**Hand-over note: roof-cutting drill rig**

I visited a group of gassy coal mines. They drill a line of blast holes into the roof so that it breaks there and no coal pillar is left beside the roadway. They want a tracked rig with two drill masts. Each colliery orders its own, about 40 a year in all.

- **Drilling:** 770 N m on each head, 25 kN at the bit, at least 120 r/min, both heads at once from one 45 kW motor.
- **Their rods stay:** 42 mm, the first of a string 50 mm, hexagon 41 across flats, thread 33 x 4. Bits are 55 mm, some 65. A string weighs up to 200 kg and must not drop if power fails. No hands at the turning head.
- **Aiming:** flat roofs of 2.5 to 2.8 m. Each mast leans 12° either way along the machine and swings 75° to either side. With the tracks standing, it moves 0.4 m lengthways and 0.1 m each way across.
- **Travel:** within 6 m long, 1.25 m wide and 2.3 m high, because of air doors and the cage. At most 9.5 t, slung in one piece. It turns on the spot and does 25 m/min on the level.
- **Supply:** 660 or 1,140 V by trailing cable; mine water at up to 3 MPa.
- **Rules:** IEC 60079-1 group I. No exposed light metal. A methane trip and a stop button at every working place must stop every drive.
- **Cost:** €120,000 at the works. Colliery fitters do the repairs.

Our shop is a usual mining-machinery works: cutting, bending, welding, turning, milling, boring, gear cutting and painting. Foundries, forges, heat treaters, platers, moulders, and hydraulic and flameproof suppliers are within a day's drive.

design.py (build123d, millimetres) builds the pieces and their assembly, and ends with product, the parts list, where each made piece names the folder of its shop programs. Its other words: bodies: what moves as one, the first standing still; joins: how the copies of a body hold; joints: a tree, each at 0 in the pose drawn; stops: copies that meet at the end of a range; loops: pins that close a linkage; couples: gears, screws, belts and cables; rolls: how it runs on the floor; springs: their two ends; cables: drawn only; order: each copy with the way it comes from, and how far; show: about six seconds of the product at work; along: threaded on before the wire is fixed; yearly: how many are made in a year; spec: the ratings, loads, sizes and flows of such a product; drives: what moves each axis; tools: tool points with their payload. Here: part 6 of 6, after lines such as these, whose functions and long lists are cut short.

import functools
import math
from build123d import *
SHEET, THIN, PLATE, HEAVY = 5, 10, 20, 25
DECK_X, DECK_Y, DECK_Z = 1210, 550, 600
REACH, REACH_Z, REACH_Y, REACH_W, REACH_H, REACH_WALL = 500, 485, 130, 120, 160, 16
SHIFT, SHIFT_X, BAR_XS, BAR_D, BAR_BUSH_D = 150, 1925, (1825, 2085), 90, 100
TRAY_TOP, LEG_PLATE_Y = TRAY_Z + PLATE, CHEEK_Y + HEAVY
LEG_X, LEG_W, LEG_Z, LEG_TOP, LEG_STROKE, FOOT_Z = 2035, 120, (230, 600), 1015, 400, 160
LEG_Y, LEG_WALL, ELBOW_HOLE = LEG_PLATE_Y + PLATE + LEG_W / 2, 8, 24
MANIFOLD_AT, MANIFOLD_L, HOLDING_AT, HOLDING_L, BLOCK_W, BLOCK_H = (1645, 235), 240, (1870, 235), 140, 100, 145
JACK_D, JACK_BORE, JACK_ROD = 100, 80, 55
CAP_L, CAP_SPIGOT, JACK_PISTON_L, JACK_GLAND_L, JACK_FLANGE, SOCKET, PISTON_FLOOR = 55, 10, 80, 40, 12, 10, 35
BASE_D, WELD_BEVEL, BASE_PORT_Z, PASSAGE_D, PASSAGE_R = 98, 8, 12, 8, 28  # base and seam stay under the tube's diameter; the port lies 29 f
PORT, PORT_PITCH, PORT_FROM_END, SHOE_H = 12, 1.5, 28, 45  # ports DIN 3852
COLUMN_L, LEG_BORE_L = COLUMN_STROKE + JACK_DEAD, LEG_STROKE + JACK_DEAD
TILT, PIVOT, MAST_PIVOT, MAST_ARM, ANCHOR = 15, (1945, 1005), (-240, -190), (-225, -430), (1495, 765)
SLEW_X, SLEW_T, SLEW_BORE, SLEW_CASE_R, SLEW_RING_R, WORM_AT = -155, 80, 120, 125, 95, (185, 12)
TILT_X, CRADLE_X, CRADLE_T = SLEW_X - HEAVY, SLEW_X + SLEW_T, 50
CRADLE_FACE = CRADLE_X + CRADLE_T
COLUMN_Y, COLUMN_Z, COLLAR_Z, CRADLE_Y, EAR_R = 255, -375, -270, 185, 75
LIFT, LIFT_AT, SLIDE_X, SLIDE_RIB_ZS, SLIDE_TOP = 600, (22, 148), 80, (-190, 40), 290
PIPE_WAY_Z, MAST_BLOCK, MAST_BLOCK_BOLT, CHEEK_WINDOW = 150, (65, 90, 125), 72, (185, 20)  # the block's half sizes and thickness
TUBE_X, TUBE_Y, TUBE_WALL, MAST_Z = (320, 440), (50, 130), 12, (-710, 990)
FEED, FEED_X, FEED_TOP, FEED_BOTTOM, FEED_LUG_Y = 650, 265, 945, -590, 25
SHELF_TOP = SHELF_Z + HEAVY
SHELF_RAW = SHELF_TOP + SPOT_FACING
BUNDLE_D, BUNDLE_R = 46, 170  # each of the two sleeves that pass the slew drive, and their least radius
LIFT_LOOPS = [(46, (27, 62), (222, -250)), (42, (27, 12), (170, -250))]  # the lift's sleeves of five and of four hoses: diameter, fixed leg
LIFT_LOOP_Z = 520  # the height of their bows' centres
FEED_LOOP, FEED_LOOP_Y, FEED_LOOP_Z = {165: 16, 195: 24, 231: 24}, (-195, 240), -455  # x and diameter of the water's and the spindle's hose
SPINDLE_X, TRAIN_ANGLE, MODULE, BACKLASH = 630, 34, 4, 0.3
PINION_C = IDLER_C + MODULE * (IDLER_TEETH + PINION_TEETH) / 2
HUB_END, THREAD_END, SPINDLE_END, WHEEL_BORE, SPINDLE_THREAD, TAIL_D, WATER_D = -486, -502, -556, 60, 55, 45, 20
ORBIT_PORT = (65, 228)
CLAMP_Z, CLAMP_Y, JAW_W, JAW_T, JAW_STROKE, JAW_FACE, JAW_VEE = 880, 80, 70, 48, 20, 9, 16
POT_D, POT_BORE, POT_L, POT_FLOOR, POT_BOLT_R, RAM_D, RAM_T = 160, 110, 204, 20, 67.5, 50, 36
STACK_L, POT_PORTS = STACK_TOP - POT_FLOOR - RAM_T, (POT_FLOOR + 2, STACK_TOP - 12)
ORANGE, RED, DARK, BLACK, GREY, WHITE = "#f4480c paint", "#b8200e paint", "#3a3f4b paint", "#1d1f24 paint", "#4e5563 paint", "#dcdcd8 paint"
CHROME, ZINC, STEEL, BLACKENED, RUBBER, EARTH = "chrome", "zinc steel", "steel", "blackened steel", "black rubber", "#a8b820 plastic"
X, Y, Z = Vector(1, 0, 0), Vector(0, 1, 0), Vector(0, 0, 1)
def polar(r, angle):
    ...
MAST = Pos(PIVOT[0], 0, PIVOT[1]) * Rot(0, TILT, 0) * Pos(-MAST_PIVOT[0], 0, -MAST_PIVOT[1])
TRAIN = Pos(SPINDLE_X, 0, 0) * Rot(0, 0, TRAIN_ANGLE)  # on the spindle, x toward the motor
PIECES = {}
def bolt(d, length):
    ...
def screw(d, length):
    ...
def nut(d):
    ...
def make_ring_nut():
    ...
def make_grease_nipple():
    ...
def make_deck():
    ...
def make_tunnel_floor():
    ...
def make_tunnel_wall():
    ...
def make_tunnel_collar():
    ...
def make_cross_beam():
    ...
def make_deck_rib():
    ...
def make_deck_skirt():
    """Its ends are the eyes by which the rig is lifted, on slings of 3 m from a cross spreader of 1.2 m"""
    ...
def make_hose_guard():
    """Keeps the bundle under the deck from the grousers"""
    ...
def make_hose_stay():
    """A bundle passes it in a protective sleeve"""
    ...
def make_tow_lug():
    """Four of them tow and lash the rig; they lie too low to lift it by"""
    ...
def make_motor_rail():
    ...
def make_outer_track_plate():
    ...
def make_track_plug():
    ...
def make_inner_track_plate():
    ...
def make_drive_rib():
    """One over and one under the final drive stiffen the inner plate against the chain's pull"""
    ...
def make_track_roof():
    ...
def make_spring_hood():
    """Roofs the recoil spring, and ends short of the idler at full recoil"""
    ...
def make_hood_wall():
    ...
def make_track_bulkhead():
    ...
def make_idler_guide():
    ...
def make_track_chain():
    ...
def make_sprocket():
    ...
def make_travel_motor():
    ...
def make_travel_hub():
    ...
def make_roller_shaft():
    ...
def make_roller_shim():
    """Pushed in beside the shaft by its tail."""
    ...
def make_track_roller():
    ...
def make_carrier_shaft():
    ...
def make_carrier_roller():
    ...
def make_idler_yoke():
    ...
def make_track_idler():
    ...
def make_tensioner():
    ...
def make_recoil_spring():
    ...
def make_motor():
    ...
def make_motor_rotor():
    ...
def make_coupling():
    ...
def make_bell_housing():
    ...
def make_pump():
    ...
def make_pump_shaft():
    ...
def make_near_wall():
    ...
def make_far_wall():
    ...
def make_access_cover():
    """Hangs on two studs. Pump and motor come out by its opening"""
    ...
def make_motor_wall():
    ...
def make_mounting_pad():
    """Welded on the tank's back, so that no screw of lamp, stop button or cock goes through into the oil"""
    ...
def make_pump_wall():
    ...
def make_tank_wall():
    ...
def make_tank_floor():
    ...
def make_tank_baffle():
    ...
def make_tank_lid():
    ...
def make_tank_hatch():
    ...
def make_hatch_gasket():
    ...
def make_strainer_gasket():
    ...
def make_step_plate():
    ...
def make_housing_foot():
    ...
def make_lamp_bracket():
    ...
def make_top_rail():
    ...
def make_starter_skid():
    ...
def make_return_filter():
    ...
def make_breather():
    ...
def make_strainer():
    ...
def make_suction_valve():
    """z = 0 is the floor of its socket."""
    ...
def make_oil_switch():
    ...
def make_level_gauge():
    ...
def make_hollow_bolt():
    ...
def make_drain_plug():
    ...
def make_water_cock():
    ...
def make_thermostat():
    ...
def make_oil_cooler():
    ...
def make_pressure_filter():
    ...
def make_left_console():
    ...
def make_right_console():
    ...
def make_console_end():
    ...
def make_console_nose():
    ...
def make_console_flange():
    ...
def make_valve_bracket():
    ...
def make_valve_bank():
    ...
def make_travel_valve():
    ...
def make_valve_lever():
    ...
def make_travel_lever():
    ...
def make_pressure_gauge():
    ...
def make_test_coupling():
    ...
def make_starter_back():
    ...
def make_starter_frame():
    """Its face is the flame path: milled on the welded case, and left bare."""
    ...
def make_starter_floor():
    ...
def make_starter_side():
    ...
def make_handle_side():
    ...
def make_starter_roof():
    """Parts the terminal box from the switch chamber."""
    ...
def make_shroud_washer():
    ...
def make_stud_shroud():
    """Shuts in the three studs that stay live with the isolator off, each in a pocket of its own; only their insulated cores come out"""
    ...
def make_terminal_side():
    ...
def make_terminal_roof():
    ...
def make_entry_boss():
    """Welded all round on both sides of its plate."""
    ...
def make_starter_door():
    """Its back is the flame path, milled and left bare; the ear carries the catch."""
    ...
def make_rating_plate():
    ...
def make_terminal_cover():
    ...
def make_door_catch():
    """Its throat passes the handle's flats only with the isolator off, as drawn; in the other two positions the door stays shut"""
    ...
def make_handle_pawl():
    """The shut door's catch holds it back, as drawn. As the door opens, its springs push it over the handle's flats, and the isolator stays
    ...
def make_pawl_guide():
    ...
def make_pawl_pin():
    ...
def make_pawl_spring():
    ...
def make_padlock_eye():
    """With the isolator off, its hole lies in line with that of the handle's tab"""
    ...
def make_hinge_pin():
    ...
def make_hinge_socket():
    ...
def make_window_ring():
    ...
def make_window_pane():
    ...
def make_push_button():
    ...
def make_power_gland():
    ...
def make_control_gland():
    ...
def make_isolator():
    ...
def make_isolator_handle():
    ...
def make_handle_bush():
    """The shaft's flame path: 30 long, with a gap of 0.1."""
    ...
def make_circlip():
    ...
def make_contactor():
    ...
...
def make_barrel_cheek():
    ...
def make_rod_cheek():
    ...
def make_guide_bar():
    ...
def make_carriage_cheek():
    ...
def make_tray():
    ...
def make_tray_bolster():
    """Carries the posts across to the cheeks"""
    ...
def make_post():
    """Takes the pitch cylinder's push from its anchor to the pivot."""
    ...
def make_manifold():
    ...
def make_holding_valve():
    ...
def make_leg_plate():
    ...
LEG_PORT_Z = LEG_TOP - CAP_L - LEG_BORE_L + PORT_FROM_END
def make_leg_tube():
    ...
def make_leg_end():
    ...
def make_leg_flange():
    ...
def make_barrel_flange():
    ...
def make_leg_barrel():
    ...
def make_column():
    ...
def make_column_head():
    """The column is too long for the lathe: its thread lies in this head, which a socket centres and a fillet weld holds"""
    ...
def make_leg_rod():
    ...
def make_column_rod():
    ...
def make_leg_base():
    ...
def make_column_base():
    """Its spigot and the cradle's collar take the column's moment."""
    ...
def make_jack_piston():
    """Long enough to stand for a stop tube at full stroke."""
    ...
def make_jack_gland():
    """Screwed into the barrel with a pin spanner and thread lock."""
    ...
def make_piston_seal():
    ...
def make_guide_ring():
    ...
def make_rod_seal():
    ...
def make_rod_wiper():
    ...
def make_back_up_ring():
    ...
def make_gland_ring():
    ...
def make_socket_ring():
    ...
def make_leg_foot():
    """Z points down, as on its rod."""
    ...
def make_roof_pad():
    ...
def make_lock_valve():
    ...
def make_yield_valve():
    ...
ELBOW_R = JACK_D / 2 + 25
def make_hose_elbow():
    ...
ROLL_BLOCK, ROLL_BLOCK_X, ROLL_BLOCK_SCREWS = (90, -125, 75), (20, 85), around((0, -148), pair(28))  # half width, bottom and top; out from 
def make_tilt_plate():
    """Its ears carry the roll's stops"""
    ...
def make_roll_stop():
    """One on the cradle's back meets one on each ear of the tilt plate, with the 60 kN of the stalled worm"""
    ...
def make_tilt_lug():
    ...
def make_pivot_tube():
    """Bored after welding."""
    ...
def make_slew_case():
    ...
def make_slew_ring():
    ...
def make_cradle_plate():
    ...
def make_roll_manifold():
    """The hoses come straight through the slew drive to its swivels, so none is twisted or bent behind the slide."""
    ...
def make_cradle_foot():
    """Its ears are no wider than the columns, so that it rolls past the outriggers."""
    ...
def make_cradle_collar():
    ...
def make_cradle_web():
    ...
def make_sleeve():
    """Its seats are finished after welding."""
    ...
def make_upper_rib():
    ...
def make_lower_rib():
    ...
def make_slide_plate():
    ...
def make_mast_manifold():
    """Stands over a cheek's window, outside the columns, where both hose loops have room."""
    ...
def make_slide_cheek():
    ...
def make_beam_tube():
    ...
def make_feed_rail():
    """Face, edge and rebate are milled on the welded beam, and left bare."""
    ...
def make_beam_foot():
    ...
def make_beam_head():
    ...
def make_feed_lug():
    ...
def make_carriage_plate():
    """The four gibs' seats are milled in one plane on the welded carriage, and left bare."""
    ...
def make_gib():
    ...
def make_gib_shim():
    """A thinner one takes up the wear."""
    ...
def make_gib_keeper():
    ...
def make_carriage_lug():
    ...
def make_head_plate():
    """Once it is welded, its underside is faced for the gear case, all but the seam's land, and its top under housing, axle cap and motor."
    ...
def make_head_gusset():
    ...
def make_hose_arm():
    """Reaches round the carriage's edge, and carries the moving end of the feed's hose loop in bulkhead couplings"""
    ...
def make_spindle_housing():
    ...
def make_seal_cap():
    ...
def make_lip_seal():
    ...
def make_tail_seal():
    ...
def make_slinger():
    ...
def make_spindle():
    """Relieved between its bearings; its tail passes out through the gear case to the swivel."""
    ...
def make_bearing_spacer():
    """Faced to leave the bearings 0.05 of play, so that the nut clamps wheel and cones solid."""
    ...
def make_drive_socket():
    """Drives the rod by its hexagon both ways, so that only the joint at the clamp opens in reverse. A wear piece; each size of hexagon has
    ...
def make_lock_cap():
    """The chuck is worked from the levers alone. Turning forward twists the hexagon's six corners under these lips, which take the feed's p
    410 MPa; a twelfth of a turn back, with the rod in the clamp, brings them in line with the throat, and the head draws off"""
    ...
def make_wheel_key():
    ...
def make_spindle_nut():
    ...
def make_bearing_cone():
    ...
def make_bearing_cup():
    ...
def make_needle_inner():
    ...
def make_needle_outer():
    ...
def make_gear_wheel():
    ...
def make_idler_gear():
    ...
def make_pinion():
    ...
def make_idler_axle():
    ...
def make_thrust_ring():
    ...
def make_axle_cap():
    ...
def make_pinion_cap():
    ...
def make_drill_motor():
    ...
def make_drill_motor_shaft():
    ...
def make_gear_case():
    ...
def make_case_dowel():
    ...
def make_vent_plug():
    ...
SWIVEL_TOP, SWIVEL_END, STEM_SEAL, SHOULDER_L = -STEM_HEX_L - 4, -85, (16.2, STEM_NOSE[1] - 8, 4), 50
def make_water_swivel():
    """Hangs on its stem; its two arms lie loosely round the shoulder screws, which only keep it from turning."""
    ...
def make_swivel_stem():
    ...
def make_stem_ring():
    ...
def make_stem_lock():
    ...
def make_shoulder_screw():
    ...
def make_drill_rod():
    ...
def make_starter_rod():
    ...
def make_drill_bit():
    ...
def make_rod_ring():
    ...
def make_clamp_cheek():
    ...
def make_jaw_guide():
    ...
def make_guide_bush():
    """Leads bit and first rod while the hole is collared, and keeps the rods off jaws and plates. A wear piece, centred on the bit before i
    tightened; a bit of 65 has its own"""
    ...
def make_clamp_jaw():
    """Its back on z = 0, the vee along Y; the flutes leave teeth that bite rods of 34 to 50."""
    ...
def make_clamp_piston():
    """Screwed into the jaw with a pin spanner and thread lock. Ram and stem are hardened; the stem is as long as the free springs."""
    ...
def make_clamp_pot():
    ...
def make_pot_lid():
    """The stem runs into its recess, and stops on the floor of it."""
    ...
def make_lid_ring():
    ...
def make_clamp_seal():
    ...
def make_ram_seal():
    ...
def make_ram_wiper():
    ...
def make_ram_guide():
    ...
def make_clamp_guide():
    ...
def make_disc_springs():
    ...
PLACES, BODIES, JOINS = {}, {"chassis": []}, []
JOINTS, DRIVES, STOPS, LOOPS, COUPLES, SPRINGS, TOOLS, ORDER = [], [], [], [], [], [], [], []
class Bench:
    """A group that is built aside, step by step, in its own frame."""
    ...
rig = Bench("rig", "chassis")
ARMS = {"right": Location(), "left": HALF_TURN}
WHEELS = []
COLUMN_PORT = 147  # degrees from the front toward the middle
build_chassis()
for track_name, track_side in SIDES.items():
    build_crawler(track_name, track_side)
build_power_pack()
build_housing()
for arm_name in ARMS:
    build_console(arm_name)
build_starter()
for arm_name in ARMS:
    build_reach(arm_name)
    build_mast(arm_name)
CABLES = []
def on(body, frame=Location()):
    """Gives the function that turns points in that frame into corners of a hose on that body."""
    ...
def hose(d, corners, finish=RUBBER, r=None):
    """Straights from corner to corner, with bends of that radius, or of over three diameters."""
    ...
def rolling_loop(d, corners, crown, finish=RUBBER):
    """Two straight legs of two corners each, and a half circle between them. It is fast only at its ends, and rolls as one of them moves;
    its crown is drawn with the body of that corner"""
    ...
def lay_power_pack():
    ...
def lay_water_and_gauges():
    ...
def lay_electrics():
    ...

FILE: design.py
def lay_arm(arm):
    tray = on(f"{arm} shift", ARMS[arm])
    tilt, cradle, slide, head = (on(f"{arm} {body}", ARMS[arm] * MAST) for body in ("pitch", "roll", "lift", "feed"))
    train = on(f"{arm} feed", ARMS[arm] * MAST * TRAIN)
    top, (mx, my), (hx, hy), valve_x = TRAY_TOP + BLOCK_H, MANIFOLD_AT, HOLDING_AT, LEG_X - JACK_D / 2 - 55
    (wx, wz), wall = CHEEK_WINDOW, -TUBE_Y[1] - PLATE
    block_x, (half, block_bottom, block_top) = CRADLE_FACE + sum(ROLL_BLOCK_X) / 2, ROLL_BLOCK
    opens, shuts, elbow_z = *(CLAMP_Y + HEAVY + z for z in POT_PORTS), CLAMP_Z - POT_D / 2 - 25
    for s in (1, -1):
        hose(20, tray((mx + 63, s * my, top), (mx + 63, s * my, top + 100), (hx - 21, s * hy, top + 100), (hx - 21, s * hy, top)))
        hose(14, tray((hx + 21, s * hy, top), (hx + 21, s * hy, top + 55), (valve_x, s * LEG_Y, top + 90), (valve_x, s * LEG_Y, LEG_TOP - BASE_PORT_Z - 57.5)))
        hose(10, tray((LEG_X, s * (LEG_Y + ELBOW_R), LEG_PORT_Z + 18), (LEG_X, s * (LEG_Y + ELBOW_R), 680), (valve_x, s * (LEG_Y + ELBOW_R), 980), (valve_x, s * (LEG_Y + 28), 980)))
        y = s * (BUNDLE_D / 2 + 2)
        hose(BUNDLE_D, tray((mx + 21, s * my, top), (mx + 21, s * my, top + 130)) + tilt((TILT_X - 170, y, 0)) + cradle((CRADLE_FACE - 15, y, 0)), r=BUNDLE_R)
        hose(12, cradle((block_x, s * 60, block_bottom), (block_x, s * 60, -225), (115, s * 70, -225), (105, s * 120, -335), (105, s * (COLUMN_Y - 28), -335)))
        x, y = polar(ELBOW_R, COLUMN_PORT)
        hose(8, cradle((x, s * (COLUMN_Y - y), COLUMN_Z + CAP_L + COLUMN_L - PORT_FROM_END - 18), (x, s * (COLUMN_Y - y), -170), (-78, s * 255, -215), (-58, s * 320, -230), (30, s * 350, -240), (105, s * 345, -335), (105, s * (COLUMN_Y + 28), -335)), ZINC)
        inward = wx - 30 + s * 8
        hose(10, slide((inward, wall, wz + 20), (inward, s * 25 - 45, wz + 20), (inward, s * 55, PIPE_WAY_Z), (69, s * 60, PIPE_WAY_Z), (66, s * 168, PIPE_WAY_Z + 40), (66, s * 168, 710), (LIFT_AT[0] + 34, s * (LIFT_AT[1] + 16), 740)), ORANGE)
        inward = wx + 5 + s * 7
        hose(8, slide((inward, wall, wz - 10), (inward, s * 25 - 45, wz - 10), (200, s * 60, 120), (200, s * 60, 300), (300, s * 56, 310), (330, s * 38, 315), (380, s * 38, 330), (380, s * 38, 745), (510, s * 40, 745), (550, s * opens, elbow_z), (SPINDLE_X - 18, s * opens, elbow_z)))
        hose(8, slide((510, s * 40, 745), (545, s * opens, 745), (565, s * shuts, elbow_z), (SPINDLE_X - 18, s * shuts, elbow_z)))
    hose(8, slide((200, 60, 260), (165, 20, 310), (165, 0, FEED_MOUTH + 215), (165, 0, FEED_MOUTH + 255)))  # the float valve's pilot, from the line that tightens the clamp
    hose(16, slide((wx + 35, wall, wz + 20), (wx + 35, -85, wz + 20), (FEED_X - 62, -20, 170), (FEED_X - 62, 0, 330), (FEED_X - 62, 0, FEED_MOUTH + 250)))
    for d, fixed, moving in LIFT_LOOPS:
        rolling_loop(d, cradle((*fixed, block_top), (*fixed, LIFT_LOOP_Z)) + slide((*moving, LIFT_LOOP_Z), (*moving, wz + MAST_BLOCK[1])), 2, ORANGE)
    (fixed, moving), (water, *oil) = FEED_LOOP_Y, FEED_LOOP
    for x, d in FEED_LOOP.items():
        rolling_loop(d, slide((x, fixed, wz - MAST_BLOCK[1]), (x, fixed, FEED_LOOP_Z)) + head((x, moving, FEED_LOOP_Z), (x, moving, SHELF_RAW)), 1)
    for x, s in zip(oil, (1, -1)):
        port = (PINION_C + s * 24, ORBIT_PORT[0], SHELF_TOP + ORBIT_PORT[1])
        hose(20, head((x, moving, SHELF_RAW), (x, moving, s * 15 - 240), (560, moving + s * 15 + 10, port[2])) + train((port[0], 150 + s * 5, port[2]), port), ORANGE)
    union = (560, moving + 45, -520)
    hose(12, head((water, moving, SHELF_RAW), (water, moving, -300), (300, moving + 45, -300), (*union[:2], -300), union), ORANGE)
    hose(16, head(union, (*union[:2], -730), (SPINDLE_X, 0, -730), (SPINDLE_X, 0, SPINDLE_END + SWIVEL_END)), r=70)
    hose(14, tray((hx + 21, -hy - 66, TRAY_TOP + 38), (hx + 21, -480, TRAY_TOP + 38), (SHIFT_X - 5, -485, 620), (SHIFT_X, -485, REACH_Z + 85)))
    hose(16, tray((mx - 63, my - 40, top - 20), (mx - 63, my - 40, top + 160)) + on(f"{arm} pitch barrel", ARMS[arm])((mx, 0, top + 160), (mx, 0, ANCHOR[1] + 115)))
    hose(12, tray((hx + 45, hy + 30, top - 20), (hx + 45, hy + 40, 1000)) + tilt((SLEW_X - 40, 310, 60), (SLEW_X + WORM_AT[1], 310, WORM_AT[0]), (SLEW_X + WORM_AT[1], 255, WORM_AT[0])))


lay_power_pack()
lay_water_and_gauges()
lay_electrics()
for arm_name in ARMS:
    lay_arm(arm_name)


def copies(make):
    return [place * make() for place in PLACES[make.piece]]


if __name__ == "__main__":
    assembly = Compound(children=[
        *copies(make_ring_nut),  # Ring nut
        *copies(make_grease_nipple),  # Grease nipple
        *copies(make_deck),  # Deck
        *copies(make_tunnel_floor),  # Tunnel floor
        *copies(make_tunnel_wall),  # Tunnel wall
        *copies(make_tunnel_collar),  # Tunnel collar
        *copies(make_cross_beam),  # Cross beam
        *copies(make_deck_rib),  # Deck rib
        *copies(make_deck_skirt),  # Deck skirt
        *copies(make_hose_guard),  # Hose guard
        *copies(make_hose_stay),  # Hose stay
        *copies(make_tow_lug),  # Tow lug
        *copies(make_motor_rail),  # Motor rail
        *copies(make_outer_track_plate),  # Outer track plate
        *copies(make_track_plug),  # Track plug
        *copies(make_inner_track_plate),  # Inner track plate
        *copies(make_drive_rib),  # Drive rib
        *copies(make_track_roof),  # Track roof
        *copies(make_spring_hood),  # Spring hood
        *copies(make_hood_wall),  # Hood wall
        *copies(make_track_bulkhead),  # Track bulkhead
        *copies(make_idler_guide),  # Idler guide
        *copies(make_track_chain),  # Track chain
        *copies(make_sprocket),  # Sprocket
        *copies(make_travel_motor),  # Travel motor
        *copies(make_travel_hub),  # Travel hub
        *copies(make_roller_shaft),  # Roller shaft
        *copies(make_roller_shim),  # Roller shim
        *copies(make_track_roller),  # Track roller
        *copies(make_carrier_shaft),  # Carrier shaft
        *copies(make_carrier_roller),  # Carrier roller
        *copies(make_idler_yoke),  # Idler yoke
        *copies(make_track_idler),  # Track idler
        *copies(make_tensioner),  # Tensioner
        *copies(make_recoil_spring),  # Recoil spring
        *copies(make_motor),  # Motor
        *copies(make_motor_rotor),  # Motor rotor
        *copies(make_coupling),  # Coupling
        *copies(make_bell_housing),  # Bell housing
        *copies(make_pump),  # Pump
        *copies(make_pump_shaft),  # Pump shaft
        *copies(make_near_wall),  # Near wall
        *copies(make_far_wall),  # Far wall
        *copies(make_access_cover),  # Access cover
        *copies(make_motor_wall),  # Motor wall
        *copies(make_mounting_pad),  # Mounting pad
        *copies(make_pump_wall),  # Pump wall
        *copies(make_tank_wall),  # Tank wall
        *copies(make_tank_floor),  # Tank floor
        *copies(make_tank_baffle),  # Tank baffle
        *copies(make_tank_lid),  # Tank lid
        *copies(make_tank_hatch),  # Tank hatch
        *copies(make_hatch_gasket),  # Hatch gasket
        *copies(make_strainer_gasket),  # Strainer gasket
        *copies(make_step_plate),  # Step plate
        *copies(make_housing_foot),  # Housing foot
        *copies(make_lamp_bracket),  # Lamp bracket
        *copies(make_top_rail),  # Top rail
        *copies(make_starter_skid),  # Starter skid
        *copies(make_return_filter),  # Return filter
        *copies(make_breather),  # Breather
        *copies(make_strainer),  # Strainer
        *copies(make_suction_valve),  # Suction valve
        *copies(make_oil_switch),  # Oil switch
        *copies(make_level_gauge),  # Level gauge
        *copies(make_hollow_bolt),  # Hollow bolt
        *copies(make_drain_plug),  # Drain plug
        *copies(make_water_cock),  # Water cock
        *copies(make_thermostat),  # Thermostat
        *copies(make_oil_cooler),  # Oil cooler
        *copies(make_pressure_filter),  # Pressure filter
        *copies(make_left_console),  # Left console
        *copies(make_right_console),  # Right console
        *copies(make_console_end),  # Console end
        *copies(make_console_nose),  # Console nose
        *copies(make_console_flange),  # Console flange
        *copies(make_valve_bracket),  # Valve bracket
        *copies(make_valve_bank),  # Valve bank
        *copies(make_travel_valve),  # Travel valve
        *copies(make_valve_lever),  # Valve lever
        *copies(make_travel_lever),  # Travel lever
        *copies(make_pressure_gauge),  # Pressure gauge
        *copies(make_test_coupling),  # Test coupling
        *copies(make_starter_back),  # Starter back
        *copies(make_starter_frame),  # Starter frame
        *copies(make_starter_floor),  # Starter floor
        *copies(make_starter_side),  # Starter side
        *copies(make_handle_side),  # Handle side
        *copies(make_starter_roof),  # Starter roof
        *copies(make_shroud_washer),  # Shroud washer
        *copies(make_stud_shroud),  # Stud shroud
        *copies(make_terminal_side),  # Terminal side
        *copies(make_terminal_roof),  # Terminal roof
        *copies(make_entry_boss),  # Entry boss
        *copies(make_starter_door),  # Starter door
        *copies(make_rating_plate),  # Rating plate
        *copies(make_terminal_cover),  # Terminal cover
        *copies(make_door_catch),  # Door catch
        *copies(make_handle_pawl),  # Handle pawl
        *copies(make_pawl_guide),  # Pawl guide
        *copies(make_pawl_pin),  # Pawl pin
        *copies(make_pawl_spring),  # Pawl spring
        *copies(make_padlock_eye),  # Padlock eye
        *copies(make_hinge_pin),  # Hinge pin
        *copies(make_hinge_socket),  # Hinge socket
        *copies(make_window_ring),  # Window ring
        *copies(make_window_pane),  # Window pane
        *copies(make_push_button),  # Push button
        *copies(make_power_gland),  # Power gland
        *copies(make_control_gland),  # Control gland
        *copies(make_isolator),  # Isolator
        *copies(make_isolator_handle),  # Isolator handle
        *copies(make_handle_bush),  # Handle bush
        *copies(make_circlip),  # Circlip
        *copies(make_contactor),  # Contactor
        *copies(make_transformer),  # Transformer
        *copies(make_power_bushing),  # Power bushing
        *copies(make_control_bushing),  # Control bushing
        *copies(make_pilot_relay),  # Pilot relay
        *copies(make_main_fuses),  # Main fuses
        *copies(make_motor_protector),  # Motor protector
        *copies(make_earth_stud),  # Earth stud
        *copies(make_board_spacer),  # Board spacer
        *copies(make_protection_board),  # Protection board
        *copies(make_lamp),  # Lamp
        *copies(make_stop_button),  # Stop button
        *copies(make_methane_sensor),  # Methane sensor
        *copies(make_reach_barrel),  # Reach barrel
        *copies(make_reach_rod),  # Reach rod
        *copies(make_shift_barrel),  # Shift barrel
        *copies(make_shift_rod),  # Shift rod
        *copies(make_lift_barrel),  # Lift barrel
        *copies(make_lift_rod),  # Lift rod
        *copies(make_feed_barrel),  # Feed barrel
        *copies(make_float_valve),  # Float valve
        *copies(make_feed_rod),  # Feed rod
        *copies(make_pitch_barrel),  # Pitch barrel
        *copies(make_pitch_rod),  # Pitch rod
        *copies(make_pivot_pin),  # Pivot pin
        *copies(make_pitch_pin),  # Pitch pin
        *copies(make_feed_pin),  # Feed pin
        *copies(make_pin_cap),  # Pin cap
        *copies(make_pivot_bush),  # Pivot bush
        *copies(make_bar_bush),  # Bar bush
        *copies(make_leg_bush),  # Leg bush
        *copies(make_sleeve_bush),  # Sleeve bush
        *copies(make_reach_beam),  # Reach beam
        *copies(make_wear_pad),  # Wear pad
        *copies(make_pad_shim),  # Pad shim
        *copies(make_float_washer),  # Float washer
        *copies(make_float_nut),  # Float nut
        *copies(make_reach_end),  # Reach end
        *copies(make_barrel_cheek),  # Barrel cheek
        *copies(make_rod_cheek),  # Rod cheek
        *copies(make_guide_bar),  # Guide bar
        *copies(make_carriage_cheek),  # Carriage cheek
        *copies(make_tray),  # Tray
        *copies(make_tray_bolster),  # Tray bolster
        *copies(make_post),  # Post
        *copies(make_manifold),  # Manifold
        *copies(make_holding_valve),  # Holding valve
        *copies(make_leg_plate),  # Leg plate
        *copies(make_leg_tube),  # Leg tube
        *copies(make_leg_end),  # Leg end
        *copies(make_leg_flange),  # Leg flange
        *copies(make_barrel_flange),  # Barrel flange
        *copies(make_leg_barrel),  # Leg barrel
        *copies(make_column),  # Column
        *copies(make_column_head),  # Column head
        *copies(make_leg_rod),  # Leg rod
        *copies(make_column_rod),  # Column rod
        *copies(make_leg_base),  # Leg base
        *copies(make_column_base),  # Column base
        *copies(make_jack_piston),  # Jack piston
        *copies(make_jack_gland),  # Jack gland
        *copies(make_piston_seal),  # Piston seal
        *copies(make_guide_ring),  # Guide ring
        *copies(make_rod_seal),  # Rod seal
        *copies(make_rod_wiper),  # Rod wiper
        *copies(make_back_up_ring),  # Back up ring
        *copies(make_gland_ring),  # Gland ring
        *copies(make_socket_ring),  # Socket ring
        *copies(make_leg_foot),  # Leg foot
        *copies(make_roof_pad),  # Roof pad
        *copies(make_lock_valve),  # Lock valve
        *copies(make_yield_valve),  # Yield valve
        *copies(make_hose_elbow),  # Hose elbow
        *copies(make_tilt_plate),  # Tilt plate
        *copies(make_roll_stop),  # Roll stop
        *copies(make_tilt_lug),  # Tilt lug
        *copies(make_pivot_tube),  # Pivot tube
        *copies(make_slew_case),  # Slew case
        *copies(make_slew_ring),  # Slew ring
        *copies(make_cradle_plate),  # Cradle plate
        *copies(make_roll_manifold),  # Roll manifold
        *copies(make_cradle_foot),  # Cradle foot
        *copies(make_cradle_collar),  # Cradle collar
        *copies(make_cradle_web),  # Cradle web
        *copies(make_sleeve),  # Sleeve
        *copies(make_upper_rib),  # Upper rib
        *copies(make_lower_rib),  # Lower rib
        *copies(make_slide_plate),  # Slide plate
        *copies(make_mast_manifold),  # Mast manifold
        *copies(make_slide_cheek),  # Slide cheek
        *copies(make_beam_tube),  # Beam tube
        *copies(make_feed_rail),  # Feed rail
        *copies(make_beam_foot),  # Beam foot
        *copies(make_beam_head),  # Beam head
        *copies(make_feed_lug),  # Feed lug
        *copies(make_carriage_plate),  # Carriage plate
        *copies(make_gib),  # Gib
        *copies(make_gib_shim),  # Gib shim
        *copies(make_gib_keeper),  # Gib keeper
        *copies(make_carriage_lug),  # Carriage lug
        *copies(make_head_plate),  # Head plate
        *copies(make_head_gusset),  # Head gusset
        *copies(make_hose_arm),  # Hose arm
        *copies(make_spindle_housing),  # Spindle housing
        *copies(make_seal_cap),  # Seal cap
        *copies(make_lip_seal),  # Lip seal
        *copies(make_tail_seal),  # Tail seal
        *copies(make_slinger),  # Slinger
        *copies(make_spindle),  # Spindle
        *copies(make_bearing_spacer),  # Bearing spacer
        *copies(make_drive_socket),  # Drive socket
        *copies(make_lock_cap),  # Lock cap
        *copies(make_wheel_key),  # Wheel key
        *copies(make_spindle_nut),  # Spindle nut
        *copies(make_bearing_cone),  # Bearing cone
        *copies(make_bearing_cup),  # Bearing cup
        *copies(make_needle_inner),  # Needle inner
        *copies(make_needle_outer),  # Needle outer
        *copies(make_gear_wheel),  # Gear wheel
        *copies(make_idler_gear),  # Idler gear
        *copies(make_pinion),  # Pinion
        *copies(make_idler_axle),  # Idler axle
        *copies(make_thrust_ring),  # Thrust ring
        *copies(make_axle_cap),  # Axle cap
        *copies(make_pinion_cap),  # Pinion cap
        *copies(make_drill_motor),  # Drill motor
        *copies(make_drill_motor_shaft),  # Drill motor shaft
        *copies(make_gear_case),  # Gear case
        *copies(make_case_dowel),  # Case dowel
        *copies(make_vent_plug),  # Vent plug
        *copies(make_water_swivel),  # Water swivel
        *copies(make_swivel_stem),  # Swivel stem
        *copies(make_stem_ring),  # Stem ring
        *copies(make_stem_lock),  # Stem lock
        *copies(make_shoulder_screw),  # Shoulder screw
        *copies(make_drill_rod),  # Drill rod
        *copies(make_starter_rod),  # Starter rod
        *copies(make_drill_bit),  # Drill bit
        *copies(make_rod_ring),  # Rod ring
        *copies(make_clamp_cheek),  # Clamp cheek
        *copies(make_jaw_guide),  # Jaw guide
        *copies(make_guide_bush),  # Guide bush
        *copies(make_clamp_jaw),  # Clamp jaw
        *copies(make_clamp_piston),  # Clamp piston
        *copies(make_clamp_pot),  # Clamp pot
        *copies(make_pot_lid),  # Pot lid
        *copies(make_lid_ring),  # Lid ring
        *copies(make_clamp_seal),  # Clamp seal
        *copies(make_ram_seal),  # Ram seal
        *copies(make_ram_wiper),  # Ram wiper
        *copies(make_ram_guide),  # Ram guide
        *copies(make_clamp_guide),  # Clamp guide
        *copies(make_disc_springs),  # Disc springs
        *copies(nut(24)),  # Nut M24, thread lock
        *copies(bolt(16, 50)),  # Bolt M16x50, thread lock
        *copies(screw(16, 45)),  # Screw M16x45, thread lock
        *copies(screw(12, 45)),  # Screw M12x45, thread lock
        *copies(bolt(16, 40)),  # Bolt M16x40, thread lock
        *copies(screw(16, 40)),  # Screw M16x40, thread lock
        *copies(bolt(16, 45)),  # Bolt M16x45, thread lock
        *copies(bolt(8, 25)),  # Bolt M8x25, thread lock
        *copies(bolt(10, 22)),  # Bolt M10x22, thread lock
        *copies(bolt(8, 16)),  # Bolt M8x16, thread lock
        *copies(nut(8)),  # Nut M8, thread lock
        *copies(bolt(10, 20)),  # Bolt M10x20, thread lock
        *copies(nut(12)),  # Nut M12, thread lock
        *copies(bolt(10, 25)),  # Bolt M10x25, thread lock
        *copies(screw(6, 16)),  # Screw M6x16, thread lock
        *copies(screw(4, 8)),  # Screw M4x8, thread lock
        *copies(screw(6, 80)),  # Screw M6x80, thread lock
        *copies(screw(10, 20)),  # Screw M10x20, thread lock
        *copies(bolt(12, 40)),  # Bolt M12x40, thread lock
        *copies(bolt(12, 35)),  # Bolt M12x35, thread lock
        *copies(screw(20, 40)),  # Screw M20x40, thread lock
        *copies(screw(12, 35)),  # Screw M12x35, thread lock
        *copies(screw(16, 50)),  # Screw M16x50, thread lock
        *copies(screw(16, 55)),  # Screw M16x55, thread lock
        *copies(screw(16, 70)),  # Screw M16x70, thread lock
        *copies(screw(12, 50)),  # Screw M12x50, thread lock
        *copies(screw(8, 35)),  # Screw M8x35, thread lock
        *copies(screw(12, 40)),  # Screw M12x40, thread lock
        *copies(screw(10, 80)),  # Screw M10x80, thread lock
        *copies(bolt(16, 30)),  # Bolt M16x30, thread lock
        *copies(screw(10, 35)),  # Screw M10x35, thread lock
        *copies(bolt(10, 16)),  # Bolt M10x16, thread lock
        *copies(bolt(12, 70)),  # Bolt M12x70, thread lock
        *copies(screw(8, 55)),  # Screw M8x55, thread lock
        *copies(bolt(16, 35)),  # Bolt M16x35, thread lock
        *copies(screw(10, 140)),  # Screw M10x140, thread lock
        *copies(screw(10, 30)),  # Screw M10x30, thread lock
        *copies(screw(12, 260)),  # Screw M12x260, thread lock
    ])


def both(**moves):
    """The same move of both arms."""
    return {f"{arm} {joint.replace('_', ' ')}": value for arm in ARMS for joint, value in moves.items()}


DOWN_MAST = Bench("", "", MAST).way(-Z)

product = {
    "name": "Twin-mast crawler drill rig for coal mine roofs",
    "yearly": 40,
    "pieces": PIECES,
    "bodies": BODIES,
    "joins": JOINS,
    "joints": JOINTS,
    "stops": STOPS,
    "loops": LOOPS,
    "couples": COUPLES,
    "springs": SPRINGS,
    "drives": DRIVES,
    "tools": TOOLS,
    "rolls": {"along": [1, 0, 0], "wheels": WHEELS},
    "cables": CABLES,
    "order": ORDER + rig.steps,
    "show": [
        {"move": {"roll": 400}, "seconds": 1},
        {"move": both(reach=-200, shift=80, pitch=-TILT), "seconds": 1},
        {"move": both(outrigger_1=FOOT_Z, outrigger_2=FOOT_Z, roll=12), "seconds": 1},
        {"move": both(roof_jack_1=800, roof_jack_2=800, lift=450, jaw_1=JAW_STROKE, jaw_2=JAW_STROKE), "seconds": 1.2},
        {"move": {**both(feed=FEED, spindle=1440), "pump drive": 3600}, "seconds": 2, "steady": True},
    ],
    "spec": {
        "grams": 8500000,
        "size": [None, 2 * DECK_Y, None],
        "volts": 660,
        "watts": 45000,
        "work": [{"drive": f"{arm} feed", "by": "fluid", "out": f"{arm} feed", "travel": FEED, "newtons": 25000, "rated": 41000} for arm in ARMS],
        "loads": [{"joint": "right spindle", "newton_metres": 770}, {"on": "Spindle-1", "newtons": 25000, "way": DOWN_MAST},
                  {"on": "Roof pad-1", "newtons": 30000, "way": DOWN_MAST}, {"in": "Leg barrel-1", "bar": 160}, {"in": "Clamp pot-1", "bar": 160}],
    },
}
